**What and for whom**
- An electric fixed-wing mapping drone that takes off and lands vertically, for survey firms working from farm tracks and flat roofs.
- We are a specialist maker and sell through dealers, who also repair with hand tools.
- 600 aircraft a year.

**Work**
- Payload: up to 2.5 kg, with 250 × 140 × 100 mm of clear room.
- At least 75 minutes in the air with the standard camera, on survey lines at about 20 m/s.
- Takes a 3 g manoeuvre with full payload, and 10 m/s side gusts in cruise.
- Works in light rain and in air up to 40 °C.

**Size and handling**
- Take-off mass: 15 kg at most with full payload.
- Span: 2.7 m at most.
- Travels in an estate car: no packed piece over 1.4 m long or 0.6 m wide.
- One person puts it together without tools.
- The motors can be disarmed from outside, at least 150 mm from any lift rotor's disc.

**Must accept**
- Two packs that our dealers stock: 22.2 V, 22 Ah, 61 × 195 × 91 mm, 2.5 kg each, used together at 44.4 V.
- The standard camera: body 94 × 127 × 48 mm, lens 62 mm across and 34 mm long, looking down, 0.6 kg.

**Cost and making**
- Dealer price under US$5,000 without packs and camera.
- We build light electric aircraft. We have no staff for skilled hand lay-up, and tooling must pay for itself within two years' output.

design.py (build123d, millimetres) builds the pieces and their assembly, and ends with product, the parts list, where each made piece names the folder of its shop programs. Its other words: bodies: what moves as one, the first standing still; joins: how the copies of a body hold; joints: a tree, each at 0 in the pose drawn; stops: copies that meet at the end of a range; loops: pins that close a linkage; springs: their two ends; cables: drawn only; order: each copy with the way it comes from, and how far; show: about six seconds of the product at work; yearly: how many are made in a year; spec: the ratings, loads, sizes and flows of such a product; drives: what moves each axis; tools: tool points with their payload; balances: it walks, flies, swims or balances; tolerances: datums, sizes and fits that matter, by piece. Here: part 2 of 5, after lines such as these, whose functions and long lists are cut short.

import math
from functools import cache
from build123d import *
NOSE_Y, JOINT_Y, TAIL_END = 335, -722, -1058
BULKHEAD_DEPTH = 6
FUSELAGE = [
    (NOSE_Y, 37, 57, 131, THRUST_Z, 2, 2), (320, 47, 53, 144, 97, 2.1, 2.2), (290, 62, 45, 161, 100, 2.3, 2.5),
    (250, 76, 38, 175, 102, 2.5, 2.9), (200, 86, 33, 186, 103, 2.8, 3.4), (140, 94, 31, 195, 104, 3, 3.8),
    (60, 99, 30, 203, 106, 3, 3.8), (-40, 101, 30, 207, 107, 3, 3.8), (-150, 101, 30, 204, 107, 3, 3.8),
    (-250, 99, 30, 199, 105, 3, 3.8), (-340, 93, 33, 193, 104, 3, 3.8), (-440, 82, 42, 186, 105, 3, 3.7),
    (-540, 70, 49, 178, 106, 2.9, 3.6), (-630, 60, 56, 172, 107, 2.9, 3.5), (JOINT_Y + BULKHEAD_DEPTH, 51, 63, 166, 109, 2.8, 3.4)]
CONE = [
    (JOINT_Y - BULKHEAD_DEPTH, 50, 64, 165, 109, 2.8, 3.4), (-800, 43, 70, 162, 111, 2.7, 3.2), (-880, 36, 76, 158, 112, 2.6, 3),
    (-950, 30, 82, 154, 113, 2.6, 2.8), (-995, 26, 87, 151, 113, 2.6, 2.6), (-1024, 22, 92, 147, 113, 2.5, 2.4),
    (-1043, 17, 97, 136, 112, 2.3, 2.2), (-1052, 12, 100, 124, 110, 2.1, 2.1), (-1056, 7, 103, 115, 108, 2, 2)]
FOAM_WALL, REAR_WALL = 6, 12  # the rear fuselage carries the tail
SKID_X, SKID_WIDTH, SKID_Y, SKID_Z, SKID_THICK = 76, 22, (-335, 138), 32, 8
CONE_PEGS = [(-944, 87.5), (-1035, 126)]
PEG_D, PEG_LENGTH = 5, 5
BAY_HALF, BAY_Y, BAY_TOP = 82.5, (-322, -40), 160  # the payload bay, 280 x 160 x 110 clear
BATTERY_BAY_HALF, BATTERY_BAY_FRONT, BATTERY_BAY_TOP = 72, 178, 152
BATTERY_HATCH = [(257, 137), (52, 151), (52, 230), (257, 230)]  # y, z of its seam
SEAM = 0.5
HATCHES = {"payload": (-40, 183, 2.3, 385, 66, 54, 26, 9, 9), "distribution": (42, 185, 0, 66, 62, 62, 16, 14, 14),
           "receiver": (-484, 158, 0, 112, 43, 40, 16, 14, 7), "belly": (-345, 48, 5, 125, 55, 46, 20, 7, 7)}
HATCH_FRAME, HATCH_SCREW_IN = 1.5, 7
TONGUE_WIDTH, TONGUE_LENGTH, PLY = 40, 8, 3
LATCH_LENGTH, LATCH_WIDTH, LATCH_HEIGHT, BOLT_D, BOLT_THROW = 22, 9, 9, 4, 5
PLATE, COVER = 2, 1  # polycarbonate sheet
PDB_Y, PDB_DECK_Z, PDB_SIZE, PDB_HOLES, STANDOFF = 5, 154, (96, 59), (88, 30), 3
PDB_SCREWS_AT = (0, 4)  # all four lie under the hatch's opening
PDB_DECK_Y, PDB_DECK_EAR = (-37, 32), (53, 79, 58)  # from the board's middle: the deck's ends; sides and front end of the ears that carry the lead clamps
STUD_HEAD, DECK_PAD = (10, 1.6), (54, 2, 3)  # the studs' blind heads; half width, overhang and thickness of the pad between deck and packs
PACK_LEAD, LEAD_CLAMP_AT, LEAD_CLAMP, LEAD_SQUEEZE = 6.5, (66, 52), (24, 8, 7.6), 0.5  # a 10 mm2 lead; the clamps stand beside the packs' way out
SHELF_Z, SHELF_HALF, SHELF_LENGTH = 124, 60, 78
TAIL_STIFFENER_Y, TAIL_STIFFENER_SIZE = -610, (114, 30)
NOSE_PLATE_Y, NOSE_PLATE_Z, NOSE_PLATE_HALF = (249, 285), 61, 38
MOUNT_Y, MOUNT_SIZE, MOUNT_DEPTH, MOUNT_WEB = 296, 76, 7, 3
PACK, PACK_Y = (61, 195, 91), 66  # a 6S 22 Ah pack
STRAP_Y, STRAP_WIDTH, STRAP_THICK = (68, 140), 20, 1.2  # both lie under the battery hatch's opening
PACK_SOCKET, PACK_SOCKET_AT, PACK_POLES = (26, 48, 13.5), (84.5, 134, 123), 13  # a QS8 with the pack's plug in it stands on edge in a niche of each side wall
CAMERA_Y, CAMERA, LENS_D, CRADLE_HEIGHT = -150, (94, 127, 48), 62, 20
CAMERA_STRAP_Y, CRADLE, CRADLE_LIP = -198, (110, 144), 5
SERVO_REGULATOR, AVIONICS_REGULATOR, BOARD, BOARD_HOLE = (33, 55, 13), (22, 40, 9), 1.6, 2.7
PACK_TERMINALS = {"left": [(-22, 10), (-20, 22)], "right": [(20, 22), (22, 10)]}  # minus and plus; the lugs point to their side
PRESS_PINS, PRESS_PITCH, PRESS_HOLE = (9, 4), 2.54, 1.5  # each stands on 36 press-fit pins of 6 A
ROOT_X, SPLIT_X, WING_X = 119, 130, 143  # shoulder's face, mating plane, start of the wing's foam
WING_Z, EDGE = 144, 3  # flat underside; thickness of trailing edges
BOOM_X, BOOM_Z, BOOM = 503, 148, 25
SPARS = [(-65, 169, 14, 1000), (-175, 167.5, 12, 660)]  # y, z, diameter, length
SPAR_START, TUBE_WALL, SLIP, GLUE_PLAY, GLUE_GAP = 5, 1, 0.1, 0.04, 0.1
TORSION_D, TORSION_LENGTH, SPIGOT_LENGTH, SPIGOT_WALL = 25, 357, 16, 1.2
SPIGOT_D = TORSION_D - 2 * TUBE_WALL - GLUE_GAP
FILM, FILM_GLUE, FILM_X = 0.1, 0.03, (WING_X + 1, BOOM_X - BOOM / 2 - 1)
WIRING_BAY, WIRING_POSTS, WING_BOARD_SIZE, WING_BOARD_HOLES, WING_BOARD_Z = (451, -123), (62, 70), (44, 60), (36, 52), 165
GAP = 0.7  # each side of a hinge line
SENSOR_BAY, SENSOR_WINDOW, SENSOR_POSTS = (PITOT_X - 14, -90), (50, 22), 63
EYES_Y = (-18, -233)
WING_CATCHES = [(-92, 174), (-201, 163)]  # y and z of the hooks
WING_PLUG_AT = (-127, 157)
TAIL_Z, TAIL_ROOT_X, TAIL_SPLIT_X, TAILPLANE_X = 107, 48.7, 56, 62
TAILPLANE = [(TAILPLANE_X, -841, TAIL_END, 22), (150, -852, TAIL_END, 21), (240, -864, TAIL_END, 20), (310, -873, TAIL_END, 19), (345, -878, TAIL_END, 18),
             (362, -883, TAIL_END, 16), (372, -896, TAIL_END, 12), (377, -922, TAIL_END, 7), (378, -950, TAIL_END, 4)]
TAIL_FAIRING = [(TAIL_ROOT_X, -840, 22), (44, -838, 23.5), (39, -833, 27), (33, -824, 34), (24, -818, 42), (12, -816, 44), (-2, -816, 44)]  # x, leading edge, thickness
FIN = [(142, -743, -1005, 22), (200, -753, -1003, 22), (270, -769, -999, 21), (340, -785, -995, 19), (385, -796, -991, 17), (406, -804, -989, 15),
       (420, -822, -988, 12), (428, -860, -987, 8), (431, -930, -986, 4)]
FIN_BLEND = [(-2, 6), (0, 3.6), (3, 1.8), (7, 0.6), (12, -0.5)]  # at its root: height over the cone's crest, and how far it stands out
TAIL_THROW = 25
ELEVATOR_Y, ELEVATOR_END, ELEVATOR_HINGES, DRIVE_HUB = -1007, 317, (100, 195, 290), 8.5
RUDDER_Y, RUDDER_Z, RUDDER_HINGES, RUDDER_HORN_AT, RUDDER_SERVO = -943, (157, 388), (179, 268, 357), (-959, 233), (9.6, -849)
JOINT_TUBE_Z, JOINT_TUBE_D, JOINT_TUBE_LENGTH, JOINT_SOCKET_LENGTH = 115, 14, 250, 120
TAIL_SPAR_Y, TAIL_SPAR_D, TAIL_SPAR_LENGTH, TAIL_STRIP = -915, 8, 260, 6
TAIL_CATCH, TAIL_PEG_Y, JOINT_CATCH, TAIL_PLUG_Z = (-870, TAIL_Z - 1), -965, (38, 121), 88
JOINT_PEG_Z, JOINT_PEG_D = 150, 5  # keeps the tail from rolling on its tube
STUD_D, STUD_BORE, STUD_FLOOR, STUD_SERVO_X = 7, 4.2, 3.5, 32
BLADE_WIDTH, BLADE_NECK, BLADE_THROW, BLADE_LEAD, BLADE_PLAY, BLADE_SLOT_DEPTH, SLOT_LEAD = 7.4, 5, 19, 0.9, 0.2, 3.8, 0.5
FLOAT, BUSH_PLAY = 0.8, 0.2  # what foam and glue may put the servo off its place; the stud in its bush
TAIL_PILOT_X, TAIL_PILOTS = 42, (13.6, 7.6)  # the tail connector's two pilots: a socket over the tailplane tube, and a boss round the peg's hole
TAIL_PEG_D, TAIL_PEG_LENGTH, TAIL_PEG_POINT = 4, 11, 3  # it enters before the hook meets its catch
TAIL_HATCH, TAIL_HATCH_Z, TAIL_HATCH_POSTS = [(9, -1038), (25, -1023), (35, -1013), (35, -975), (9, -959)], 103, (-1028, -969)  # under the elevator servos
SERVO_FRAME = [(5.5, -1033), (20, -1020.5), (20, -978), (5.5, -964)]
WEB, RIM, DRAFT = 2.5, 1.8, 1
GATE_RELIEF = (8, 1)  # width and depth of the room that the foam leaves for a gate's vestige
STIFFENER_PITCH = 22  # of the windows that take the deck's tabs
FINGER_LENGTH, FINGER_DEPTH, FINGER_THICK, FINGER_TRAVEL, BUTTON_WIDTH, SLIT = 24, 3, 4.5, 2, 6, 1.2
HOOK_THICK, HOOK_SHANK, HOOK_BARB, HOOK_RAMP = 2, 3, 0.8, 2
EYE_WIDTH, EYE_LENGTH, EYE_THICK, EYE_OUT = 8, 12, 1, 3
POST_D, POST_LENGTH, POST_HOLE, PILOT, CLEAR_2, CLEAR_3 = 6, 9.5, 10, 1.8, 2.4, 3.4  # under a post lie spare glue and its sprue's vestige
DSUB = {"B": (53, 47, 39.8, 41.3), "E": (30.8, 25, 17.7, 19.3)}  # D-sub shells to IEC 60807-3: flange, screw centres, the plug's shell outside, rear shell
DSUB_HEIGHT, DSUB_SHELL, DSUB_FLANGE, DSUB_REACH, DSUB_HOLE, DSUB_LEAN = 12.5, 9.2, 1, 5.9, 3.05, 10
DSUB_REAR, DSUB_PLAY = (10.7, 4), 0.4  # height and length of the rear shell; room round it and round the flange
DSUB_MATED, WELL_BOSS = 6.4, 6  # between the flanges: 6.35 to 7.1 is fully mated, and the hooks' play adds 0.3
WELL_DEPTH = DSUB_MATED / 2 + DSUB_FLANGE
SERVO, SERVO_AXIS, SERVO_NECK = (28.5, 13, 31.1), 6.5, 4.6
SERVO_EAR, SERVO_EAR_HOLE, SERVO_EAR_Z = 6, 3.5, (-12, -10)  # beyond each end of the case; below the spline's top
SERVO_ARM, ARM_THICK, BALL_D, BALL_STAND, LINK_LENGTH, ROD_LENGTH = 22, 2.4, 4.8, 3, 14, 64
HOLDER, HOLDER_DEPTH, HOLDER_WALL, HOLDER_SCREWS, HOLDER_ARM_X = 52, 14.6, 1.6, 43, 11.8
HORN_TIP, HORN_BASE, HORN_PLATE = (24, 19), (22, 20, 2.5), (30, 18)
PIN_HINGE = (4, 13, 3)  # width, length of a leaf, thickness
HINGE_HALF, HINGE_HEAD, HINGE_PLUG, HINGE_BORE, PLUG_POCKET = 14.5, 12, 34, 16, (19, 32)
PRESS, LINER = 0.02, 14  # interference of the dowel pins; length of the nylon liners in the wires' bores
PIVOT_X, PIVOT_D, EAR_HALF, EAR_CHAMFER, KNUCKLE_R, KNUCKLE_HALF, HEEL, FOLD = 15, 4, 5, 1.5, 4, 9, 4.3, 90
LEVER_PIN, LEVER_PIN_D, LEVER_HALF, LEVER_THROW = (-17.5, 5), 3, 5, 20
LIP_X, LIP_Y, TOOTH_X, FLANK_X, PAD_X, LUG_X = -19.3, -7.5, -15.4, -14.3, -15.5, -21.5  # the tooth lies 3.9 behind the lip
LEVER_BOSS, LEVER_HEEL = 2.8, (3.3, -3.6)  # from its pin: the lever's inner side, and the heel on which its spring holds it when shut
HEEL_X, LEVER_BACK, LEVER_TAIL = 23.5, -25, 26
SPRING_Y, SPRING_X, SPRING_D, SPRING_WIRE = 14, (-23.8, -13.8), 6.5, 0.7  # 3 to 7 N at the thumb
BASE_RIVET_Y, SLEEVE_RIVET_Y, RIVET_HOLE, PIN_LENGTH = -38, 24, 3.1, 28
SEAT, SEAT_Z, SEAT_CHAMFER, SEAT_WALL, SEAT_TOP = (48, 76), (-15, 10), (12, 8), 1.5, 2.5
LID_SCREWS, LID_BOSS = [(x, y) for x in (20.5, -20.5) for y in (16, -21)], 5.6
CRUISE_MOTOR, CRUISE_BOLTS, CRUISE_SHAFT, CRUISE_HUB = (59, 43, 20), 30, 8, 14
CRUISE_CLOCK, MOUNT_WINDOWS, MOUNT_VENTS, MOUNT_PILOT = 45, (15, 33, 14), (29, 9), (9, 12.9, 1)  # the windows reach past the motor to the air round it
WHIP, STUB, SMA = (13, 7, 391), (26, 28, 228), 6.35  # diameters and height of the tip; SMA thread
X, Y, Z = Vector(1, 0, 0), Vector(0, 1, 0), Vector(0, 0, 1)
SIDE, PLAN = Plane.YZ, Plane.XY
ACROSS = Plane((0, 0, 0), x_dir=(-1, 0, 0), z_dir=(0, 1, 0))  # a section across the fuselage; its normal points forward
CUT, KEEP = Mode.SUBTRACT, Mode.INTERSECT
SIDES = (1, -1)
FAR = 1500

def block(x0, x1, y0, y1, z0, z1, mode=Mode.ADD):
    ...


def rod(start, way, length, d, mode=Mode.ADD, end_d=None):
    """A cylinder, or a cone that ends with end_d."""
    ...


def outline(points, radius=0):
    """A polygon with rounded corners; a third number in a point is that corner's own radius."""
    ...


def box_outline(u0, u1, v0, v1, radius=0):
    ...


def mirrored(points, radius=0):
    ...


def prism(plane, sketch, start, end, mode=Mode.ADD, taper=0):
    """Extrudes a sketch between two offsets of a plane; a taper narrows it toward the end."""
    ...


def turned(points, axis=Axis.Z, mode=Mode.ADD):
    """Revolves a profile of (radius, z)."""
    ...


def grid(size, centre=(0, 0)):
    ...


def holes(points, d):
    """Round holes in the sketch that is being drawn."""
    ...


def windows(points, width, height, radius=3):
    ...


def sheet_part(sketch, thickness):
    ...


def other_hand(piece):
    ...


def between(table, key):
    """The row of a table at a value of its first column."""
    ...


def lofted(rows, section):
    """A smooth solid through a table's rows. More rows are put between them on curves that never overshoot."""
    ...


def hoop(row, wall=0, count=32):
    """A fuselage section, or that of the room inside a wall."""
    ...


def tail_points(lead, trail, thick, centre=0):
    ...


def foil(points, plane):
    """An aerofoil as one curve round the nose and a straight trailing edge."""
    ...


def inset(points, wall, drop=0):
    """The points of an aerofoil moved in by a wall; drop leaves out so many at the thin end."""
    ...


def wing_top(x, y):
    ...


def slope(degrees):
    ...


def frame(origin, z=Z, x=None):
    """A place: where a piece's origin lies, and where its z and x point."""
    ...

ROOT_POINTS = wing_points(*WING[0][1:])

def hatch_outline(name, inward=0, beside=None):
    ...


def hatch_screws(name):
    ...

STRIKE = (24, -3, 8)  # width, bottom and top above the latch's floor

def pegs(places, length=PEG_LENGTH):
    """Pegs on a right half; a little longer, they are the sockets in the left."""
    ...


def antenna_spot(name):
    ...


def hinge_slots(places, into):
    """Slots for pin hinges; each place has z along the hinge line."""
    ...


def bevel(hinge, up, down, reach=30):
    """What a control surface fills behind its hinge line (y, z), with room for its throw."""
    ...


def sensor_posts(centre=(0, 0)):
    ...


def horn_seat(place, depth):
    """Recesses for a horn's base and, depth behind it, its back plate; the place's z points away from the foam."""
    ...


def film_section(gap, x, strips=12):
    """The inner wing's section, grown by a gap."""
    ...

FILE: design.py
@cache
def make_wing_film_right():
    with BuildPart() as part:
        add(Solid.make_loft([film_section(FILM_GLUE + FILM, x) for x in FILM_X], ruled=True))
        add(Solid.make_loft([film_section(FILM_GLUE, x) for x in (FILM_X[0] - 1, FILM_X[1] + 1)], ruled=True), mode=CUT)
        (x, y), (width, length) = WIRING_BAY, WING_BOARD_SIZE
        prism(PLAN, box_outline(x - width / 2 - 2, x + width / 2 + 2, y - length / 2 - 3, y + length / 2 + 3, 3), WING_Z - 1, WING_Z + 1, CUT)
        for u, v in grid(WIRING_POSTS, WIRING_BAY):
            rod((u, v, WING_Z - 1), Z, 2, CLEAR_3, CUT)
    return part.part


# ---------------------------------------------------------------- Tail
TAIL_ROOT_POINTS = tail_points(TAIL_FAIRING[0][1], TAIL_END, TAIL_FAIRING[0][2], TAIL_Z)
UPRIGHT = Plane((0, 0, 0), x_dir=Y, z_dir=Z)  # a fin section: its x runs forward, its y to the left
JOINT_TUBE_END = JOINT_Y + JOINT_SOCKET_LENGTH - 8 - JOINT_TUBE_LENGTH
FIN_SEAT_TOP = 170


@cache
def fin_skin():
    return lofted(FIN, lambda row: foil(tail_points(*row[1:]), UPRIGHT.offset(row[0])))


def blend_section(height, growth, level=None):
    """A section through the blend at the fin's root; it slopes with the cone's crest, or lies at a level."""
    (y0, _, _, z0, *_), (y1, _, _, z1, *_) = CONE[0], CONE[3]
    points = inset(tail_points(*between(FIN, z0 + height)[1:]), -growth)
    return foil([(y, x, level or z0 + (z1 - z0) * (y - y0) / (y1 - y0) + height) for y, x in points], UPRIGHT)

@cache
def cone_form():
    with BuildPart() as form:
        add(lofted(CONE, hoop))
        add(lofted(TAIL_FAIRING, lambda row: foil(tail_points(row[1], TAIL_END, row[2], TAIL_Z), SIDE.offset(row[0]))))
        rod((TAIL_ROOT_X, ELEVATOR_Y, TAIL_Z), -X, 34, 2 * DRIVE_HUB, end_d=38)  # blister over the elevator servo
        for y, d in zip((TAIL_SPAR_Y, TAIL_PEG_Y), TAIL_PILOTS):
            rod((TAIL_PILOT_X - 0.5, y, TAIL_Z), X, 10, d, CUT)
        block(0, FAR, -FAR, FAR, 0, FAR, KEEP)
    return form.part


SERVO_REAR, SERVO_FRONT, SERVO_LOW = ELEVATOR_Y - SERVO_AXIS, ELEVATOR_Y - SERVO_AXIS + SERVO[0], TAIL_Z - SERVO[1] / 2
EAR_SEAT_X, LEAD_WAY_Z = STUD_SERVO_X + SERVO_EAR_Z[0], (116, 122)


def elevator_servo_room():
    """For both servos with their ears and screws."""
    case, heads = STUD_SERVO_X - SERVO_NECK + 0.1, EAR_SEAT_X + 4.3
    block(-case, case, SERVO_REAR - 0.1, SERVO_FRONT + 0.1, SERVO_LOW - 0.1, SERVO_LOW + SERVO[1])
    block(-heads, heads, SERVO_REAR - SERVO_EAR - 0.8, SERVO_FRONT + SERVO_EAR + 0.8, SERVO_LOW - 0.1, SERVO_LOW + SERVO[1])
    rod((1 - STUD_SERVO_X, ELEVATOR_Y, TAIL_Z), X, 2 * STUD_SERVO_X - 2, 11)


@cache
def cone_rooms():
    z = FIN[0][0]
    with BuildPart() as rooms:
        add(Solid.make_loft([hoop(row, FOAM_WALL) for row in (FUSELAGE[-1], between(CONE, -815), between(CONE, -932))], ruled=True))
        block(-FAR, FAR, -770, -FAR, z - 6, FAR, CUT)
        block(-FAR, FAR, -736, -FAR, z + 6, FAR, CUT)
        block(-5, 16, -900, TAIL_HATCH[-1][1] + 7, 93, z - 6)
        block(-FAR, FAR, JOINT_TUBE_END - 4, JOINT_TUBE_END + 25, JOINT_TUBE_Z - 12, JOINT_TUBE_Z + 12, CUT)  # saddle of the joint tube
        rod((0, JOINT_TUBE_END, JOINT_TUBE_Z), Y, 40, JOINT_TUBE_D)
        rod((0, TAIL_SPAR_Y, TAIL_Z), X, 60, TAIL_SPAR_D + 2 * TUBE_WALL)
        with BuildPart(mode=Mode.PRIVATE) as seat:
            extrude(Face(blend_section(FIN_BLEND[0][0], FIN_BLEND[0][1] + 0.15, z)), amount=FIN_SEAT_TOP - z, dir=Z)
            block(-FAR, FAR, RUDDER_Y + GAP - 0.2, FAR, 0, FAR, KEEP)
        add(seat.part)
        block(-5, 10, RUDDER_SERVO[1] - 4, RUDDER_SERVO[1] + 4, z - 8, z + 1)
        # the elevator servo goes in from below; its drive stud follows from the side
        prism(PLAN, mirrored(TAIL_HATCH, 4), 60, TAIL_HATCH_Z)
        elevator_servo_room()
        block(-5, max(TAIL_HATCH)[0], ELEVATOR_Y - 5.6, ELEVATOR_Y + 5.6, TAIL_HATCH_Z - 1, TAIL_Z)
        rod((0, ELEVATOR_Y, TAIL_Z), X, 60, STUD_D + 2 * FLOAT + 0.4)
        block(-5, 10, SERVO_FRONT, TAIL_HATCH[-1][1] + 8, *LEAD_WAY_Z)
        block(-5, 10, SERVO_FRONT, SERVO_FRONT + SERVO_EAR + 0.8, TAIL_Z, LEAD_WAY_Z[1])
        for y in TAIL_HATCH_POSTS:
            rod((0, y, TAIL_HATCH_Z - 1), Z, POST_HOLE + 1, POST_D)
        block(-2, FAR, -FAR, FAR, -FAR, FAR, KEEP)
    return rooms.part


@cache
def cone_half():
    with BuildPart() as half:
        add(cone_form())
        add(cone_rooms(), mode=CUT)
    return half.part


def make_cone_right():
    with BuildPart() as part:
        add(cone_half())
        add(pegs(CONE_PEGS))
    return part.part


def make_cone_left():
    with BuildPart() as part:
        mirror(cone_half(), about=Plane.YZ)
        add(pegs(CONE_PEGS, PEG_LENGTH + 1), mode=CUT)
    return part.part


FRAME_Z, FRAME_CUP = SERVO_LOW - HOLDER_WALL, (8.6, 5.2)
EAR_SCREWS_Y = (SERVO_REAR - SERVO_EAR_HOLE, SERVO_FRONT + SERVO_EAR_HOLE)
FRAME_GATE = (SERVO_FRAME[1][0], sum(EAR_SCREWS_Y) / 2)


def tail_hatch_form():
    with BuildPart(mode=Mode.PRIVATE) as form:
        add(cone_form())
        prism(PLAN, offset(mirrored(TAIL_HATCH, 4), -SEAM, mode=Mode.PRIVATE), 60, TAIL_HATCH_Z, KEEP)
        mirror(about=Plane.YZ)
    return form.part


def tail_hatch_rooms():
    with BuildPart(mode=Mode.PRIVATE) as rooms:
        elevator_servo_room()
        prism(PLAN, offset(mirrored(SERVO_FRAME, 3), 0.2, mode=Mode.PRIVATE), FRAME_Z, TAIL_Z)
        (x, y), (width, depth) = FRAME_GATE, GATE_RELIEF
        block(0, x + depth, y - width / 2, y + width / 2, FRAME_Z, TAIL_Z)
        for y in TAIL_HATCH_POSTS:
            rod((0, y, 60), Z, 50, FRAME_CUP[1])
    return rooms.part


def make_tail_hatch():
    with BuildPart() as part:
        add(tail_hatch_form())
        add(tail_hatch_rooms(), mode=CUT)
    return part.part


def moulded_servo_frame():
    """Carries both elevator servos by their ears; its two cups are screwed up against the cone's posts."""
    with BuildPart() as part:
        prism(PLAN, mirrored(SERVO_FRAME, 3), FRAME_Z, SERVO_LOW)
        for y in EAR_SCREWS_Y:
            for side in SIDES:
                prism(PLAN, box_outline(side * (EAR_SEAT_X - 5.5), side * (EAR_SEAT_X - 0.01), y - 2.6, y + 2.6), SERVO_LOW, TAIL_Z + 3, taper=0.6)
        for y in TAIL_HATCH_POSTS:
            rod((0, y, SERVO_LOW), Z, TAIL_HATCH_Z - SERVO_LOW, FRAME_CUP[0])
            rod((0, y, FRAME_Z), Z, TAIL_HATCH_Z - HOLDER_WALL - FRAME_Z, FRAME_CUP[1], CUT)
            rod((0, y, FRAME_Z), Z, 10, CLEAR_2, CUT)
    return part.part


def make_servo_frame():
    with BuildPart() as part:
        add(moulded_servo_frame())
        for y in EAR_SCREWS_Y:
            rod((-30, y, TAIL_Z), X, 60, PILOT, CUT)
    return part.part


RUDDER_HINGE_PLACES = [frame((0, RUDDER_Y, z), Z, X) for z in RUDDER_HINGES]
RUDDER_HORN = frame((3.5, *RUDDER_HORN_AT), X, -Z)
RUDDER_HORN_DEPTH = 6.5
RUDDER_HOLDER_Z = RUDDER_HORN_AT[1] - HOLDER_ARM_X


def make_fin():
    x, y = RUDDER_SERVO
    with BuildPart() as part:
        add(fin_skin())
        add(Solid.make_loft([blend_section(*FIN_BLEND[0], FIN[0][0]), *(blend_section(*row) for row in FIN_BLEND)], ruled=True))
        block(-20, 20, RUDDER_Y + GAP, -FAR, 0, RUDDER_Z[1], CUT)
        hinge_slots(RUDDER_HINGE_PLACES, 1)
        block(x - HOLDER_DEPTH, 20, y - HOLDER / 2, y + HOLDER / 2, RUDDER_HOLDER_Z - HOLDER / 2, RUDDER_HOLDER_Z + HOLDER / 2, CUT)
        rod((x - HOLDER_DEPTH, y, RUDDER_HOLDER_Z), -X, GATE_RELIEF[1], GATE_RELIEF[0], CUT)  # behind the holder's sprue
        block(1, 20, y - 2, y + 2, 0, RUDDER_HOLDER_Z, CUT)  # groove of the servo's lead
    return part.part


def make_rudder():
    low, high = RUDDER_Z
    with BuildPart() as part:
        add(fin_skin())
        prism(UPRIGHT, bevel((RUDDER_Y, 0), TAIL_THROW, TAIL_THROW), low, high - 2, KEEP)
        prism(SIDE, outline([(-993, low - 1), (-1010, low - 1), (-1010, low + 32)]), -20, 20, CUT)
        hinge_slots(RUDDER_HINGE_PLACES, 1)
        horn_seat(RUDDER_HORN, RUDDER_HORN_DEPTH)
    return part.part


def elevator_hinges(side):
    return [frame((side * x, ELEVATOR_Y, TAIL_Z), -X, Z) for x in ELEVATOR_HINGES]


@cache
def tailplane_skin():
    return lofted(TAILPLANE, lambda row: foil(tail_points(*row[1:], TAIL_Z), SIDE.offset(row[0])))


TAIL_SPAR_START = 2
TAIL_SPAR_END = TAIL_SPAR_START + TAIL_SPAR_LENGTH
FORK = (10, 10, 28, 2.8, 1.6)  # the drive arm's tabs: length, from and to behind the hinge, half gap, thickness


@cache
def tailplane_form():
    with BuildPart() as form:
        add(tailplane_skin())
        block(0, ELEVATOR_END, ELEVATOR_Y + GAP, -FAR, 0, FAR, CUT)
    return form.part


def tailplane_rooms():
    with BuildPart() as rooms:
        block(TAILPLANE_X - 1, TAIL_SPAR_END, TAIL_SPAR_Y - TAIL_SPAR_D / 2, TAIL_SPAR_Y + TAIL_SPAR_D / 2, TAIL_Z - 15, TAIL_Z)
        rod((TAILPLANE_X - 1, TAIL_SPAR_Y, TAIL_Z), X, TAIL_SPAR_END - TAILPLANE_X + 1, TAIL_SPAR_D)
        width, leaf, thick = PIN_HINGE
        for x in ELEVATOR_HINGES:
            block(x - width / 2, x + width / 2, ELEVATOR_Y, ELEVATOR_Y + leaf + 0.5, TAIL_Z - 15, TAIL_Z + thick / 2)
    return rooms.part


@cache
def make_tailplane_right():
    with BuildPart() as part:
        add(tailplane_form())
        add(tailplane_rooms(), mode=CUT)
    return part.part


def make_tailplane_left():
    return other_hand(make_tailplane_right())


@cache
def make_elevator_right():
    length, start, end, gap, _ = FORK
    with BuildPart() as part:
        add(tailplane_skin())
        prism(SIDE, bevel((ELEVATOR_Y, TAIL_Z), TAIL_THROW, TAIL_THROW), 0, ELEVATOR_END - 2, KEEP)
        hinge_slots(elevator_hinges(1), -1)
        for way in SIDES:
            block(0, TAILPLANE_X + length + 0.3, ELEVATOR_Y - start + 0.3, ELEVATOR_Y - end - 0.3, TAIL_Z + way * gap, TAIL_Z + way * 20, CUT)
    return part.part


def make_elevator_left():
    return other_hand(make_elevator_right())


# ---------------------------------------------------------------- Quick releases
# A catch is (the hook's place on the mating plane, the finger's way to its root, the button's way out, the way into the catch's piece, height of the skin).
WING_CATCH_SET = [(Vector(SPLIT_X, y, z), -Y, Z, -X, wing_top(WING_X, y + BUTTON_WIDTH) - z) for y, z in WING_CATCHES]
TAIL_CATCH_SET = [(Vector(TAIL_SPLIT_X, *TAIL_CATCH), -Y, -Z, -X, 8)]
JOINT_CATCH_SET = [(Vector(side * JOINT_CATCH[0], JOINT_Y, JOINT_CATCH[1]), Z, X * side, Y, 11.5) for side in SIDES]


def catch_plane(catch):
    at, along, out, into, _ = catch
    return Plane(at, x_dir=along, z_dir=along.cross(out)), along.cross(out).dot(into)


def spring_catch(catch, depth):
    """Frees a ribbed finger in a web; its button stands out through a notch in the rim."""
    plane, way = catch_plane(catch)
    skin, far, near, hook, under = catch[4], -3 - BUTTON_WIDTH, -3, HOOK_THICK / 2 + 0.3, -FINGER_DEPTH - FINGER_TRAVEL
    prism(plane, outline([(FINGER_LENGTH, 0), (FINGER_LENGTH, SLIT), (hook, SLIT), (hook, HOOK_SHANK + 0.5), (near + SLIT, HOOK_SHANK + 0.5), (near + SLIT, skin + 8),
                          (near, skin + 8), (near, 0)]), -way, way * WEB, CUT)
    prism(plane, outline([(far, skin + 8), (far - SLIT, skin + 8), (far - SLIT, under), (FINGER_LENGTH, under), (FINGER_LENGTH, -FINGER_DEPTH), (far, -FINGER_DEPTH)]),
          -way, way * WEB, CUT)
    prism(plane, box_outline(far - SLIT - 0.3, near + SLIT + 0.3, skin - 5, skin + 8), way * depth, way * WEB, CUT, DRAFT)
    prism(plane, box_outline(far, near, skin - 3, skin + 3), 0, way * WEB)
    prism(plane, box_outline(far, near, skin + 0.3, skin + 3), way * WEB, way * (depth - 1), taper=DRAFT)
    prism(plane, box_outline(near, FINGER_LENGTH + 4, -FINGER_DEPTH, 0), way * WEB, way * FINGER_THICK, taper=DRAFT)


def hook_slot(catch):
    plane, way = catch_plane(catch)
    play = 0.15
    prism(plane, box_outline(-HOOK_THICK / 2 - play, HOOK_THICK / 2 + play, -HOOK_BARB - play, HOOK_SHANK + 0.1 + play), way, -way * (WEB + 0.5), CUT)


def hook_outline():
    foot, top, tooth = -WEB - 2.5, HOOK_SHANK + 0.1, FINGER_THICK + 0.3
    nose = tooth + 0.4 + HOOK_RAMP
    return outline([(foot, -4), (-WEB, -4), (-WEB, -HOOK_BARB), (-0.3, -HOOK_BARB), (-0.3, 0.1), (tooth, 0.1), (tooth, -HOOK_BARB), (nose - HOOK_RAMP, -HOOK_BARB),
                    (nose, 0.5), (nose, top), (foot, top)])


def make_latch_hook():
    return sheet_part(hook_outline(), HOOK_THICK)


def eye_outline():
    with BuildSketch() as sketch:
        with Locations((0, (EYE_OUT + EYE_WIDTH / 2 - EYE_LENGTH) / 2)):
            SlotOverall(EYE_LENGTH + EYE_OUT + EYE_WIDTH / 2, EYE_WIDTH, rotation=90)
        holes([(0, EYE_OUT)], 4)
        holes([(0, EYE_WIDTH / 2 - EYE_LENGTH)], 3)
    return sketch.sketch


def make_lifting_eye():
    return sheet_part(eye_outline(), EYE_THICK)


# A D-sub's seat is (a plane on the mating face that looks into the piece, the shell's size).
ROOT_PLUG, RIB_PLUG = ((Plane((SPLIT_X, *WING_PLUG_AT), x_dir=Y, z_dir=X * way), "B") for way in (-1, 1))
FRONT_PLUG, REAR_PLUG = ((Plane((0, JOINT_Y, TAIL_PLUG_Z), x_dir=X, z_dir=Y * way), "E") for way in (1, -1))


def well_outline(size, wall=0):
    half, height = (v / 2 + DSUB_PLAY + wall for v in (DSUB[size][0], DSUB_HEIGHT))
    return box_outline(-half, half, -height, height, 1 + wall)


def dee(width, height, radius):
    """The outline of a D-sub's shell, with its long side toward y."""
    corner = width / 2 - radius + radius / slope(45 - DSUB_LEAN / 2)
    foot = corner - height * slope(DSUB_LEAN)
    return outline([(corner, height / 2), (-corner, height / 2), (-foot, -height / 2), (foot, -height / 2)], radius)


def plug_well(plane, size):
    with BuildPart(mode=Mode.PRIVATE) as well:
        prism(plane, well_outline(size), 0, WELL_DEPTH, taper=DRAFT)
    return well.part


def plug_seat(plane, size):
    """A well into which a D-sub is screwed from the mating side; its rear shell passes the floor only with the long side down."""
    _, centres, _, rear = DSUB[size]
    prism(plane, well_outline(size, RIM), WEB, WELL_DEPTH + RIM, taper=DRAFT)
    add(plug_well(plane, size), mode=CUT)
    for way in SIDES:
        floor = plane.from_local_coords((way * centres / 2, 0, WELL_DEPTH))
        rod(floor, plane.z_dir, WELL_BOSS, 4.8, end_d=4.6)
        rod(floor, plane.z_dir, WELL_BOSS, PILOT, CUT)
    window = dee(rear + 2 * DSUB_PLAY, DSUB_REAR[0] + 2 * DSUB_PLAY, 3)
    prism(plane, window if plane.y_dir.Z < 0 else Rot(0, 0, 180) * window, WELL_DEPTH, WELL_DEPTH + WELL_BOSS, CUT)


def tube_boss(at, way, d):
    rod(at, way, WEB + 2.5, d + 3)
    rod(Vector(at) - way, way, WEB + 5, d, CUT)


def foil_cup(points, face, end, closed_at=None):
    """An aerofoil web on the mating plane, with a drafted rim that reaches to the foam."""
    way = math.copysign(1, end - face)
    back = face + way * WEB
    extrude(Face(foil(points, SIDE.offset(face))), amount=WEB, dir=X * way)
    add(Solid.make_loft([foil(points, SIDE.offset(back)), foil(inset(points, abs(end - back) * slope(DRAFT)), SIDE.offset(end))], ruled=True))
    room = inset(points, RIM)
    nose = len(room) // 2
    lower, upper = room[:nose], room[nose + 1:]
    last = closed_at or between([(b[1] - a[1], a[0]) for a, b in zip(lower[:2], upper[:-3:-1])], 2)[1]
    ends = [(last, between(half, last)[1]) for half in (lower, upper)]
    prism(SIDE, outline([ends[0], *(p for p in lower + upper if p[0] > last + 2), ends[1]]), end, back, CUT, DRAFT)


@cache
def make_root_connector_right():
    with BuildPart() as part:
        foil_cup(ROOT_POINTS, SPLIT_X, ROOT_X)
        for y, z, d, _ in SPARS:
            tube_boss((SPLIT_X, y, z), -X, d + 2 * TUBE_WALL + GLUE_GAP)
        plug_seat(*ROOT_PLUG)
        for catch in WING_CATCH_SET:
            spring_catch(catch, SPLIT_X - ROOT_X)
        for y in EYES_Y:
            top = wing_top(WING_X, y)
            block(SPLIT_X - EYE_THICK, SPLIT_X + 1, y - EYE_WIDTH / 2 - 0.1, y + EYE_WIDTH / 2 + 0.1, top - EYE_LENGTH - 0.1, top + 8, CUT)
            rod((SPLIT_X, y, top + EYE_WIDTH / 2 - EYE_LENGTH), -X, WEB, 2.7)
    return part.part


def make_root_connector_left():
    return other_hand(make_root_connector_right())


@cache
def make_wing_rib_right():
    with BuildPart() as part:
        foil_cup(ROOT_POINTS, SPLIT_X, WING_X)
        root = Vector(SPLIT_X + WEB, *SPARS[0][:2])  # of the spigot for the torsion sleeve
        rod(root, X, SPIGOT_LENGTH, SPIGOT_D, end_d=SPIGOT_D - 0.3)
        rod(root + X * SPIGOT_LENGTH, X, 1, SPIGOT_D - 0.3, end_d=SPIGOT_D - 1.5)
        rod(root + X * 2.5, X, SPIGOT_LENGTH, SPIGOT_D - 2 * WEB, CUT, end_d=SPIGOT_D - 2 * WEB + 0.35)
        for y, z, d, _ in SPARS:
            tube_boss((SPLIT_X, y, z), X, d)
        plug_seat(*RIB_PLUG)
        for catch in WING_CATCH_SET:
            hook_slot(catch)
    return part.part


def make_wing_rib_left():
    return other_hand(make_wing_rib_right())


@cache
def make_tail_connector_right():
    depth = TAIL_SPLIT_X - TAIL_ROOT_X
    with BuildPart() as part:
        foil_cup(TAIL_ROOT_POINTS, TAIL_SPLIT_X, TAIL_ROOT_X)
        rod((TAIL_SPLIT_X, ELEVATOR_Y, TAIL_Z), -X, WEB, 2 * DRIVE_HUB)
        rod((TAIL_SPLIT_X - WEB, ELEVATOR_Y, TAIL_Z), -X, depth - WEB, 2 * DRIVE_HUB, end_d=2 * DRIVE_HUB - 0.2)
        rod((TAIL_ROOT_X, ELEVATOR_Y, TAIL_Z), X, depth - WEB, 2 * (DRIVE_HUB - RIM), CUT, end_d=2 * (DRIVE_HUB - RIM) - 0.2)
        rod((TAIL_ROOT_X, ELEVATOR_Y, TAIL_Z), X, depth, STUD_D + 2 * FLOAT + BUSH_PLAY, CUT)
        for y, d, bore in zip((TAIL_SPAR_Y, TAIL_PEG_Y), TAIL_PILOTS, (TAIL_SPAR_D + 0.2, TAIL_PEG_D + 0.2)):
            rod((TAIL_SPLIT_X - WEB, y, TAIL_Z), -X, TAIL_SPLIT_X - WEB - TAIL_PILOT_X, d, end_d=d - 0.4)
            rod((TAIL_SPLIT_X - WEB, y, TAIL_Z), -X, TAIL_SPLIT_X - WEB - TAIL_PILOT_X, bore, CUT, end_d=bore + 0.4)
            rod((TAIL_SPLIT_X, y, TAIL_Z), -X, WEB, bore, CUT)
        socket = TAIL_SPAR_D + 2 * TUBE_WALL + GLUE_PLAY
        rod((TAIL_PILOT_X, TAIL_SPAR_Y, TAIL_Z), X, TAIL_ROOT_X - TAIL_PILOT_X, socket + 0.2, CUT, end_d=socket)
        rod((TAIL_PILOT_X, TAIL_SPAR_Y, TAIL_Z), X, 0.5, socket + 1, CUT, end_d=socket)
        spring_catch(TAIL_CATCH_SET[0], depth)
    return part.part


def make_tail_connector_left():
    return other_hand(make_tail_connector_right())


@cache
def make_tail_rib_right():
    end = ELEVATOR_Y + DRIVE_HUB + 0.6
    with BuildPart() as part:
        foil_cup(tail_points(*TAILPLANE[0][1:], TAIL_Z), TAIL_SPLIT_X, TAILPLANE_X, end + RIM + 0.2)
        back = TAIL_SPLIT_X + WEB
        prism(PLAN, outline([(0, end), (back, end), (back + 10, end + 10 * slope(DRAFT)), (back + 10, -FAR), (0, -FAR)]), 0, 200, CUT)
        tube_boss((TAIL_SPLIT_X, TAIL_SPAR_Y, TAIL_Z), X, TAIL_SPAR_D)
        shank = TAIL_PEG_LENGTH - TAIL_PEG_POINT
        rod((TAIL_SPLIT_X, TAIL_PEG_Y, TAIL_Z), -X, shank, TAIL_PEG_D, end_d=TAIL_PEG_D - 0.16)
        rod((TAIL_SPLIT_X - shank, TAIL_PEG_Y, TAIL_Z), -X, TAIL_PEG_POINT, TAIL_PEG_D - 0.16, end_d=1.6)
        hook_slot(TAIL_CATCH_SET[0])
    return part.part


def make_tail_rib_left():
    return other_hand(make_tail_rib_right())


BULKHEAD_ROW = between([FUSELAGE[-1], CONE[0]], JOINT_Y)[1:]


def bulkhead(way, tube_d):
    """One half of the tail joint; its rim reaches forward (1) or back (-1) to the foam."""
    lean = (BULKHEAD_DEPTH - WEB) * slope(DRAFT)
    face, back, end = ((JOINT_Y + way * depth, *BULKHEAD_ROW) for depth in (0, WEB, BULKHEAD_DEPTH))
    extrude(Face(hoop(face)), amount=WEB, dir=Y * way)
    add(Solid.make_loft([hoop(back), hoop(end, lean)], ruled=True))
    add(Solid.make_loft([hoop(back, WEB + lean), hoop(end, WEB)], ruled=True), mode=CUT)
    tube_boss((0, JOINT_Y, JOINT_TUBE_Z), Y * way, tube_d)
    plug_seat(*(FRONT_PLUG if way > 0 else REAR_PLUG))
    for side in SIDES:
        for window in ([(side * 7, 130), (side * 27, 130), (side * 27, 151), (side * 7, 156)], [(side * 21, 78), (side * 36, 86), (side * 37, 104), (side * 21, 104)]):
            prism(ACROSS, outline(window, 5), JOINT_Y - 8, JOINT_Y + 8, CUT)


def make_front_bulkhead():
    with BuildPart() as part:
        bulkhead(1, JOINT_TUBE_D + 2 * TUBE_WALL + GLUE_GAP)
        rod((0, JOINT_Y, JOINT_PEG_Z), Y, WEB, JOINT_PEG_D + 0.25, CUT)
        for catch in JOINT_CATCH_SET:
            spring_catch(catch, BULKHEAD_DEPTH)
    return part.part


def make_rear_bulkhead():
    with BuildPart() as part:
        bulkhead(-1, JOINT_TUBE_D)
        rod((0, JOINT_Y, JOINT_PEG_Z), Y, WEB, JOINT_PEG_D, end_d=JOINT_PEG_D - 0.1)
        rod((0, JOINT_Y + WEB, JOINT_PEG_Z), Y, 1, JOINT_PEG_D - 0.1, end_d=JOINT_PEG_D - 2)
        for catch in JOINT_CATCH_SET:
            hook_slot(catch)
    return part.part


# ---------------------------------------------------------------- Small mouldings
def make_motor_mount():
    """The motor stands on z = 0."""
    half = MOUNT_SIZE / 2
    with BuildPart() as part:
        prism(PLAN, box_outline(-half, half, -half, half, 14), -MOUNT_WEB, 0)
        prism(PLAN, box_outline(-half, half, -half, half, 14), -MOUNT_WEB, -MOUNT_DEPTH, taper=DRAFT)
        prism(PLAN, box_outline(WEB - half, half - WEB, WEB - half, half - WEB, 12), -MOUNT_DEPTH, -MOUNT_WEB, CUT, DRAFT)
        bore, pilot, height = MOUNT_PILOT
        near, far, width = MOUNT_WINDOWS
        rod((0, 0, 0), Z, height, pilot)
        rod((0, 0, height), -Z, MOUNT_DEPTH, bore, CUT)
        with BuildSketch():
            with PolarLocations(CRUISE_BOLTS / 2, 4, CRUISE_CLOCK):
                Circle(CLEAR_3 / 2)
            with PolarLocations((near + far) / 2, 4):
                RectangleRounded(far - near, width, 4)
            with PolarLocations(MOUNT_VENTS[0], 4, CRUISE_CLOCK):
                Circle(MOUNT_VENTS[1] / 2)
        extrude(amount=-MOUNT_DEPTH, mode=CUT)
    return part.part


def make_screw_post():
    with BuildPart() as part:
        rod((0, 0, 0), -Z, POST_LENGTH, POST_D, end_d=POST_D - 0.2)
        rod((0, 0, 0), -Z, POST_LENGTH - 1.5, PILOT, CUT)
    return part.part


def make_deck_stud():
    """Goes up through the deck, whose underside is z = 0. Its hole is blind, so that no screw points at the packs."""
    d, height = STUD_HEAD
    top = PLATE + STANDOFF
    with BuildPart() as part:
        turned([(0, -height), (d / 2 - 0.1, -height, 1.2), (d / 2, 0), (POST_D / 2, 0), (POST_D / 2 - 0.05, top - 0.3), (POST_D / 2 - 0.35, top), (0, top)])
        rod((0, 0, top), -Z, top + 0.4, PILOT, CUT)
    return part.part


def lead_grooves():
    """Round a pack's two leads, and between them over the stud."""
    length, half, crown = LEAD_CLAMP[1], PACK_LEAD / 2, PACK_LEAD - LEAD_SQUEEZE
    with BuildPart(mode=Mode.PRIVATE) as grooves:
        for x in (-PACK_POLES / 2, PACK_POLES / 2):
            prism(Plane.XZ, outline([(x - half - 0.1, -1, 0), (x + half + 0.1, -1, 0), (x + half, crown, 3), (x - half, crown, 3)]), -length, length)
        block(-PACK_POLES / 2, PACK_POLES / 2, -length, length, -1, STANDOFF)
    return grooves.part


def make_lead_clamp():
    """Stands on the deck at z = 0, over a stud, and squeezes a pack's two leads against the deck."""
    width, length, height = LEAD_CLAMP
    with BuildPart() as part:
        prism(PLAN, box_outline(-width / 2, width / 2, -length / 2, length / 2, 1), 0, height, taper=DRAFT)
        add(lead_grooves(), mode=CUT)
        rod((0, 0, 0), Z, height, CLEAR_2, CUT)
    return part.part


HOLDER_FLOOR = HOLDER_DEPTH - HOLDER_WALL
HOLDER_NOTCH = (6, 10)


def holder_notch():
    """The way out for the servo's lead."""
    with BuildPart(mode=Mode.PRIVATE) as notch:
        prism(PLAN, box_outline(-HOLDER / 2 - 2, 4 - HOLDER / 2, -HOLDER_NOTCH[0] / 2, HOLDER_NOTCH[0] / 2), 0, HOLDER_NOTCH[1], taper=2)
    return notch.part

def make_servo_holder():
    """Its rim lies on z = 0; the servo's shaft points along x. Ribs take the servo's ends and ears, and the cover clamps it."""
    half, inner, boss = HOLDER / 2, HOLDER / 2 - HOLDER_WALL, HOLDER_SCREWS / 2 - 2.4
    with BuildPart() as part:
        prism(PLAN, box_outline(-half, half, -half, half, 3), 0, HOLDER_DEPTH, taper=DRAFT / 2 + 0.1)
        corner = [(inner, boss, 0), (boss, boss, 2), (boss, inner, 0)]
        room = [(i * u, j * v, r) for i, j, way in ((1, 1, 1), (-1, 1, -1), (-1, -1, 1), (1, -1, -1)) for u, v, r in corner[::way]]
        prism(PLAN, outline(room), 0, HOLDER_FLOOR, CUT, DRAFT / 2 + 0.1)
        back, front = (HOLDER_ARM_X - 0.2 + z for z in SERVO_EAR_Z)
        for way in SIDES:
            y = way * (SERVO[0] / 2 + 0.8)
            for x0, x1 in ((-17, back - 0.05), (front + 0.05, front + 5)):
                prism(PLAN, box_outline(x0, x1, y - 0.75, y + 0.75), HOLDER_FLOOR, HOLDER_FLOOR - 11, taper=0.6)
        for x, y in grid((HOLDER_SCREWS, HOLDER_SCREWS)):
            rod((x, y, 0), Z, 12, PILOT + 0.05, CUT, end_d=PILOT - 0.2)
        add(holder_notch(), mode=CUT)
    return part.part


HORN_BOSS, HORN_BOSS_D, HORN_PILOT = 4, 5, 6


def moulded_horn():
    """The base's inner face lies on z = 0; the blade leans forward to the hinge line."""
    width, length, thick = HORN_BASE
    y, z = HORN_TIP
    with BuildPart() as part:
        for way in SIDES:
            prism(SIDE, box_outline(-length / 2, length / 2, 0, thick), 0, way * width / 2, taper=DRAFT / 2 + 0.1)
        prism(SIDE, outline([(1 - length / 2, thick - 1, 0), (length / 2 - 1, thick - 1, 0), (y + 8, z + 1, 3), (y, z + 4.5, 3)]), -ARM_THICK / 2, ARM_THICK / 2)
        rod((0, 0, 1), -Z, HORN_BOSS + 1, HORN_BOSS_D)
        rod((-5, y, z), X, 10, 2.2, CUT)
    return part.part


def make_horn():
    with BuildPart() as part:
        add(moulded_horn())
        rod((0, 0, -HORN_BOSS), Z, HORN_PILOT, PILOT, CUT)
    return part.part


DRIVE_ARM_THICK, DRIVE_ARM_X = 5, TAIL_SPLIT_X + 0.8


def blade_outline():
    """The drive stud's blade: hub, neck and round head."""
    with BuildSketch() as sketch:
        with Locations((0, 0), (BLADE_THROW, 0)):
            Circle(BLADE_WIDTH / 2)
        add(box_outline(0, BLADE_THROW, -BLADE_NECK / 2, BLADE_NECK / 2))
        fillet([v for v in sketch.vertices() if abs(abs(v.Y) - BLADE_NECK / 2) < 0.01], 6.5)
    return sketch.sketch


def blade_slot(lead=0):
    """Close beside the blade's head, and clear of it everywhere else."""
    close, wide = (BLADE_WIDTH / 2 + room + lead for room in (BLADE_PLAY / 2 + 0.02, FLOAT + 0.1))
    half = [(-wide, wide, 3), (BLADE_THROW - 8, wide, 3), (BLADE_THROW - 4, close, 3), (BLADE_THROW + wide, close, 2)]
    return outline(half + [(x, -y, r) for x, y, r in half[::-1]])


BUSH = (2 * (DRIVE_HUB - RIM - FLOAT) - 0.2, TAIL_SPLIT_X - WEB - TAIL_ROOT_X - 0.3)  # diameter and length


def make_stud_bush():
    """The stud's outer bearing. It floats in the tail connector's hub, and its face is glued there with the stud in it, so that the two are in line."""
    r, bore, length = BUSH[0] / 2, (STUD_D + BUSH_PLAY) / 2, BUSH[1]
    with BuildPart() as part:
        turned([(bore, 0), (r, 0), (r - 0.08, length), (bore + 0.06, length)])
    return part.part


def make_drive_arm():
    """The elevator's root: z lies on the hinge line, x points to the trailing edge."""
    length, start, end, gap, thick = FORK
    chord = ELEVATOR_Y - TAIL_END
    with BuildPart() as part:
        hub = DRIVE_HUB
        prism(PLAN, outline([(-hub, -hub, hub - 1), (10, -hub, 14), (chord, -EDGE / 2, 0), (chord, EDGE / 2, 0), (10, hub, 14), (-hub, hub, hub - 1)]), 0, DRIVE_ARM_THICK, taper=DRAFT)
        prism(PLAN, outline([(26.5, -3.6), (37, -1.8), (37, 1.8), (26.5, 3.6)], 1), 0, DRIVE_ARM_THICK - RIM, CUT, DRAFT)  # cored to the wall
        for way in SIDES:
            prism(PLAN, box_outline(start, end, way * gap, way * (gap + thick)), DRIVE_ARM_THICK, TAILPLANE_X + length - DRIVE_ARM_X, taper=0.6)
        prism(PLAN, blade_slot(), 0, BLADE_SLOT_DEPTH, CUT, 0.6)
        prism(PLAN, blade_slot(SLOT_LEAD), 0, SLOT_LEAD + 0.1, CUT, 45)
    return part.part


def belly_strip_outline():
    rear, front = SKID_Y
    half = SKID_WIDTH / 2
    return outline([(-half, rear + 45, 60), (-4, rear, 3.5), (4, rear, 3.5), (half, rear + 45, 60), (half, front - 45, 60), (4, front, 3.5), (-4, front, 3.5), (-half, front - 45, 60)])


def make_belly_strip():
    return sheet_part(belly_strip_outline(), SKID_THICK)


def make_camera_cradle():
    with BuildPart() as part:
        prism(PLAN, box_outline(-CRADLE[0] / 2, CRADLE[0] / 2, -CRADLE[1] / 2, CRADLE[1] / 2, 8), 0, CRADLE_HEIGHT + CRADLE_LIP)
        prism(PLAN, box_outline(-CAMERA[0] / 2, CAMERA[0] / 2, -CAMERA[1] / 2, CAMERA[1] / 2, 5), CRADLE_HEIGHT, 40, CUT)
        prism(PLAN, box_outline(-CAMERA[0] / 2 + 7, CAMERA[0] / 2 - 7, -CAMERA[1] / 2 + 7, CAMERA[1] / 2 - 7, 10), 0, 40, CUT)
    return part.part


# ---------------------------------------------------------------- Plates
def main_stiffener_outline():
    with BuildSketch() as sketch:
        add(outline([(-12, 12, 10), (12, 12, 8), (12, 1, 2), (106, 1, 3), (106, -20, 3), (12, -20, 3), (12, -112, 3), (-12, -112, 3)]))
        holes([(0, 0)], SPARS[0][2] + 2 * TUBE_WALL + 2 * GLUE_GAP)
        windows([(PDB_Y - SPARS[0][0] + STIFFENER_PITCH * k, PDB_DECK_Z - SPARS[0][1] + 5.5) for k in range(-2, 2)], 16, 11, 2)
        windows([(0, -36 - 29 * k) for k in range(3)], 13, 22)
    return sketch.sketch


def make_main_stiffener():
    return sheet_part(main_stiffener_outline(), PLATE)


def second_stiffener_outline():
    with BuildSketch() as sketch:
        add(outline([(11, 11, 9), (-11, 11, 9), (-11, -9, 2), (-108, -9, 3), (-108, -45, 3), (11, -45, 3)]))
        holes([(0, 0)], SPARS[1][2] + 2 * TUBE_WALL + 2 * GLUE_GAP)
        windows([(-10 - 27 * k, -27) for k in range(4)], 19, 20)
    return sketch.sketch


def make_second_stiffener():
    return sheet_part(second_stiffener_outline(), PLATE)


def wire_plate_outline():
    with BuildSketch() as sketch:
        RectangleRounded(20, 36, 3)
        windows([(-4.5, 0), (4.5, 0)], 5, 16, 2)
    return sketch.sketch


def make_wire_plate():
    return sheet_part(wire_plate_outline(), PLATE)


def battery_tray_outline():
    with BuildSketch() as sketch:
        add(box_outline(2 - BATTERY_BAY_HALF, BATTERY_BAY_HALF - 2, PACK_Y - PACK[1] / 2, PACK_Y + PACK[1] / 2, 8))
        windows([(side * (PACK[0] + 1.2), y) for side in SIDES for y in STRAP_Y], 4, STRAP_WIDTH + 0.1, 0.5)
        windows([(x, y) for x in (-46, -23, 0, 23, 46) for y in (-4, 35, 104)], 18, 34, 5)
        windows([(x, y) for x in (-46, -23, 0, 23, 46) for y in STRAP_Y], 18, 22, 5)
    return sketch.sketch


def make_battery_tray():
    return sheet_part(battery_tray_outline(), PLATE)


PDB_SCREWS = grid(PDB_HOLES, PDB_SCREWS_AT)
LEAD_CLAMPS = [(side * LEAD_CLAMP_AT[0], LEAD_CLAMP_AT[1]) for side in SIDES]


def distribution_deck_outline():
    (rear, front), (inner, outer, ear), half = PDB_DECK_Y, PDB_DECK_EAR, BAY_HALF - PLATE
    right = [(half, rear, 3), (half, front, 0), (outer, front + 4, 0), (outer, ear, 3), (inner, ear, 3), (inner, front, 3)]
    with BuildSketch() as sketch:
        add(outline(right + [(-x, y, r) for x, y, r in right[::-1]]))
        with GridLocations(0, STIFFENER_PITCH, 1, 3):
            Rectangle(2 * BAY_HALF - 0.4, 11.6)  # tabs
        holes(PDB_SCREWS + LEAD_CLAMPS, POST_D + GLUE_GAP)
        windows([(66, -10)], 20, 36)
        windows([(-19, 0), (19, 0)], 30, 44)
    return sketch.sketch


def make_distribution_deck():
    return sheet_part(distribution_deck_outline(), PLATE)


def deck_pad_outline():
    (rear, front), (half, overhang, _) = PDB_DECK_Y, DECK_PAD
    with BuildSketch() as sketch:
        add(box_outline(-half, half, rear, front + overhang, 4))
        holes(PDB_SCREWS, STUD_HEAD[0] + 2 * GATE_RELIEF[1])
    return sketch.sketch


def make_deck_pad():
    return sheet_part(deck_pad_outline(), DECK_PAD[2])


def payload_frame_outline():
    with BuildSketch() as sketch:
        add(hatch_outline("payload", 0.3))
        add(hatch_outline("payload", HATCHES["payload"][7]), mode=CUT)
    return sketch.sketch


def make_payload_frame():
    return sheet_part(payload_frame_outline(), HATCH_FRAME)


def antenna_plate_outline(name, window):
    with BuildSketch() as sketch:
        add(hatch_outline(name, SEAM))
        holes([antenna_spot(name)], SMA + 0.25)
        holes(hatch_screws(name), CLEAR_2)
        windows([(side * window[0], antenna_spot(name)[1]) for side in SIDES], *window[1:])
    return sketch.sketch


def distribution_plate_outline():
    return antenna_plate_outline("distribution", (34, 34, 40))


def make_distribution_plate():
    return sheet_part(distribution_plate_outline(), HATCH_FRAME)


def receiver_plate_outline():
    return antenna_plate_outline("receiver", (24, 12, 50))


def make_receiver_plate():
    return sheet_part(receiver_plate_outline(), HATCH_FRAME)


def hatch_stiffener_outline(front, rear):
    """A plywood strip whose end is the hatch's tongue."""
    count = int((front - rear - 20) // 44)
    with BuildSketch() as sketch:
        add(box_outline(-TONGUE_WIDTH / 2, TONGUE_WIDTH / 2, rear, front, 4))
        windows([(0, (front + rear) / 2 + 44 * (k - (count - 1) / 2)) for k in range(count)], 20, 32, 6)
    return sketch.sketch


def battery_stiffener_outline():
    return hatch_stiffener_outline(BATTERY_HATCH[0][0] + TONGUE_LENGTH, BATTERY_HATCH[1][0] + 6)


def make_battery_stiffener():
    return sheet_part(battery_stiffener_outline(), PLY)


def payload_stiffener_outline():
    return hatch_stiffener_outline(-35, -HATCHES["payload"][3] - TONGUE_LENGTH)


def make_payload_stiffener():
    return sheet_part(payload_stiffener_outline(), PLY)


def belly_stiffener_outline():
    return hatch_stiffener_outline(-35, -HATCHES["belly"][3] - TONGUE_LENGTH)


def make_belly_stiffener():
    return sheet_part(belly_stiffener_outline(), PLY)


def strike_outline():
    width, low, high = STRIKE
    with BuildSketch() as sketch:
        add(box_outline(0.1 - width / 2, width / 2 - 0.1, low, high, 1))
        holes([(0, LATCH_HEIGHT / 2 - 1)], BOLT_D + 0.8)
    return sketch.sketch


def make_strike():
    return sheet_part(strike_outline(), PLATE)


def autopilot_deck_outline():
    with BuildSketch() as sketch:
        add(outline([(72, -328), (-72, -328), (-58, -468), (58, -468)], 8))
        windows([(0, -455)], 60, 12)
        windows([(-44, -432), (44, -432)], 20, 44)
        windows([(0, y) for y in (-368, -416)], 32, 38)
    return sketch.sketch


def make_autopilot_deck():
    return sheet_part(autopilot_deck_outline(), PLY)


def receiver_shelf_outline():
    with BuildSketch() as sketch:
        RectangleRounded(2 * SHELF_HALF, SHELF_LENGTH, 4)
        windows([(-41, 0), (41, 0)], 12, 50)
        holes([(0, 0)], 30)
    return sketch.sketch


def make_receiver_shelf():
    return sheet_part(receiver_shelf_outline(), PLY)


def nose_plate_outline():
    with BuildSketch() as sketch:
        add(box_outline(0.5 - NOSE_PLATE_HALF, NOSE_PLATE_HALF - 0.5, NOSE_PLATE_Y[0], NOSE_PLATE_Y[1] - 0.5, 4))
        windows([(side * 17, sum(NOSE_PLATE_Y) / 2) for side in SIDES], 22, 18)
    return sketch.sketch


def make_nose_plate():
    return sheet_part(nose_plate_outline(), PLY)


def tail_stiffener_outline():
    with BuildSketch() as sketch:
        RectangleRounded(*TAIL_STIFFENER_SIZE, 3)
        holes([(0, 0)], JOINT_TUBE_D + 2 * TUBE_WALL + 2 * GLUE_GAP)
        windows([(-30, 0), (30, 0)], 24, 14)
    return sketch.sketch


def make_tail_stiffener():
    return sheet_part(tail_stiffener_outline(), PLY)


def servo_cover_outline():
    with BuildSketch() as sketch:
        RectangleRounded(HOLDER, HOLDER, 3)
        holes(grid((HOLDER_SCREWS, HOLDER_SCREWS)), CLEAR_2)
        windows([(HOLDER_ARM_X, 0)], 4.4, 42, 1)
    return sketch.sketch


def make_servo_cover():
    return sheet_part(servo_cover_outline(), COVER)


def wiring_cover_outline():
    with BuildSketch() as sketch:
        RectangleRounded(WIRING_POSTS[0] + 12, WIRING_POSTS[1] + 12, 5)
        holes(grid(WIRING_POSTS), CLEAR_2)
    return sketch.sketch


def make_wiring_cover():
    return sheet_part(wiring_cover_outline(), COVER)


def sensor_cover_outline():
    with BuildSketch() as sketch:
        RectangleRounded(SENSOR_POSTS + 10, SENSOR_WINDOW[1] + 8, 5)
        holes(sensor_posts(), CLEAR_2)
    return sketch.sketch


def make_sensor_cover():
    return sheet_part(sensor_cover_outline(), COVER)


def horn_plate_outline():
    with BuildSketch() as sketch:
        RectangleRounded(*HORN_PLATE, 2)
        holes([(0, 0)], CLEAR_2)
    return sketch.sketch


def make_horn_plate():
    return sheet_part(horn_plate_outline(), PLATE)


def spar_strip_outline():
    return box_outline(TAILPLANE_X + 0.5, TAIL_SPAR_END - 0.5, -TAIL_SPAR_D / 2, TAIL_SPAR_D / 2, 1)


def make_spar_strip():
    return sheet_part(spar_strip_outline(), TAIL_STRIP)


def seat_plan(wall=0):
    x, y = SEAT[0] / 2 - wall, SEAT[1] / 2 - wall
    outer, inner = (corner - 0.6 * wall for corner in SEAT_CHAMFER)
    right = [(x - inner, -y, 4 if wall else 0), (x, inner - y), (x, y - outer), (x - outer, y)]
    return outline(right + [(-p[0], *p[1:]) for p in right[::-1]], 4)


def seat_lid_outline():
    with BuildSketch() as sketch:
        add(seat_plan())
        holes(LID_SCREWS, CLEAR_2)
    return sketch.sketch


def make_seat_lid():
    return sheet_part(seat_lid_outline(), COVER)


def board_outline(size, screws, hole):
    with BuildSketch() as sketch:
        RectangleRounded(*size, 2)
        holes(screws, hole)
    return sketch.sketch


def make_distribution_board():
    with BuildSketch() as sketch:
        add(board_outline(PDB_SIZE, PDB_SCREWS, BOARD_HOLE))
        with Locations(*PACK_TERMINALS["left"], *PACK_TERMINALS["right"]), GridLocations(PRESS_PITCH, PRESS_PITCH, *PRESS_PINS):
            Circle(PRESS_HOLE / 2, mode=CUT)
    return sheet_part(sketch.sketch, BOARD)


def make_wing_board():
    return sheet_part(board_outline(WING_BOARD_SIZE, grid(WING_BOARD_HOLES), BOARD_HOLE), BOARD)


# ---------------------------------------------------------------- Machined pieces
# The fold's halves share one origin, on the joint face: y runs out along the arm, the pivot lies toward x.
PLUG_HALF = BOOM / 2 - TUBE_WALL - GLUE_GAP
SLOT_X = PIVOT_X - KNUCKLE_R - 2
EAR_X, PLUG_END = (PIVOT_X - EAR_HALF, HEEL_X), -HINGE_HEAD - HINGE_PLUG


def plug_outline():
    return box_outline(-PLUG_HALF, PLUG_HALF, -PLUG_HALF, PLUG_HALF, 1.5)


def plug_pocket():
    half = PLUG_POCKET[0] / 2
    return box_outline(-half, half, -half, half, 4.2)


def knuckle_slot():
    return box_outline(SLOT_X, SLOT_X + 20, -KNUCKLE_HALF, KNUCKLE_HALF, 1.6)


def make_hinge_base():
    ear0, ear1 = EAR_X
    with BuildPart() as part:
        prism(PLAN, outline([(FLANK_X, -HINGE_HEAD), (ear1, -HINGE_HEAD), (ear1, EAR_HALF - EAR_CHAMFER), (ear1 - EAR_CHAMFER, EAR_HALF), (ear0 + EAR_CHAMFER, EAR_HALF),
                             (ear0, EAR_HALF - EAR_CHAMFER), (ear0, 0), (LIP_X, 0), (LIP_X, LIP_Y), (FLANK_X, LIP_Y)]), -HINGE_HALF, HINGE_HALF)
        prism(ACROSS, plug_outline(), PLUG_END, -HINGE_HEAD)
        chamfer(part.faces().sort_by(Axis.Y)[0].edges(), 0.5)
        prism(Plane.XZ, knuckle_slot(), HEEL, -EAR_HALF - 1, CUT)
        prism(ACROSS, plug_pocket(), PLUG_END, PLUG_END + PLUG_POCKET[1], CUT)
        rod((0, PLUG_END, 0), Y, 60, HINGE_BORE, CUT)
        rod((PIVOT_X, 0, -20), Z, 40, PIVOT_D - PRESS, CUT)
        rod((0, BASE_RIVET_Y, -20), Z, 40, RIVET_HOLE, CUT)
    return part.part


FLANGE_X, SPRING_SEAT, TONGUE_HALF = 7.5, SPRING_D + 0.3, KNUCKLE_HALF - 0.1
LEVER_STOP_X = LEVER_PIN[0] + LEVER_HEEL[0]  # the land in the lever's slot, between two corner reliefs
RELIEF_DEPTH, RELIEF_WIDTH = 1.7, 3.3
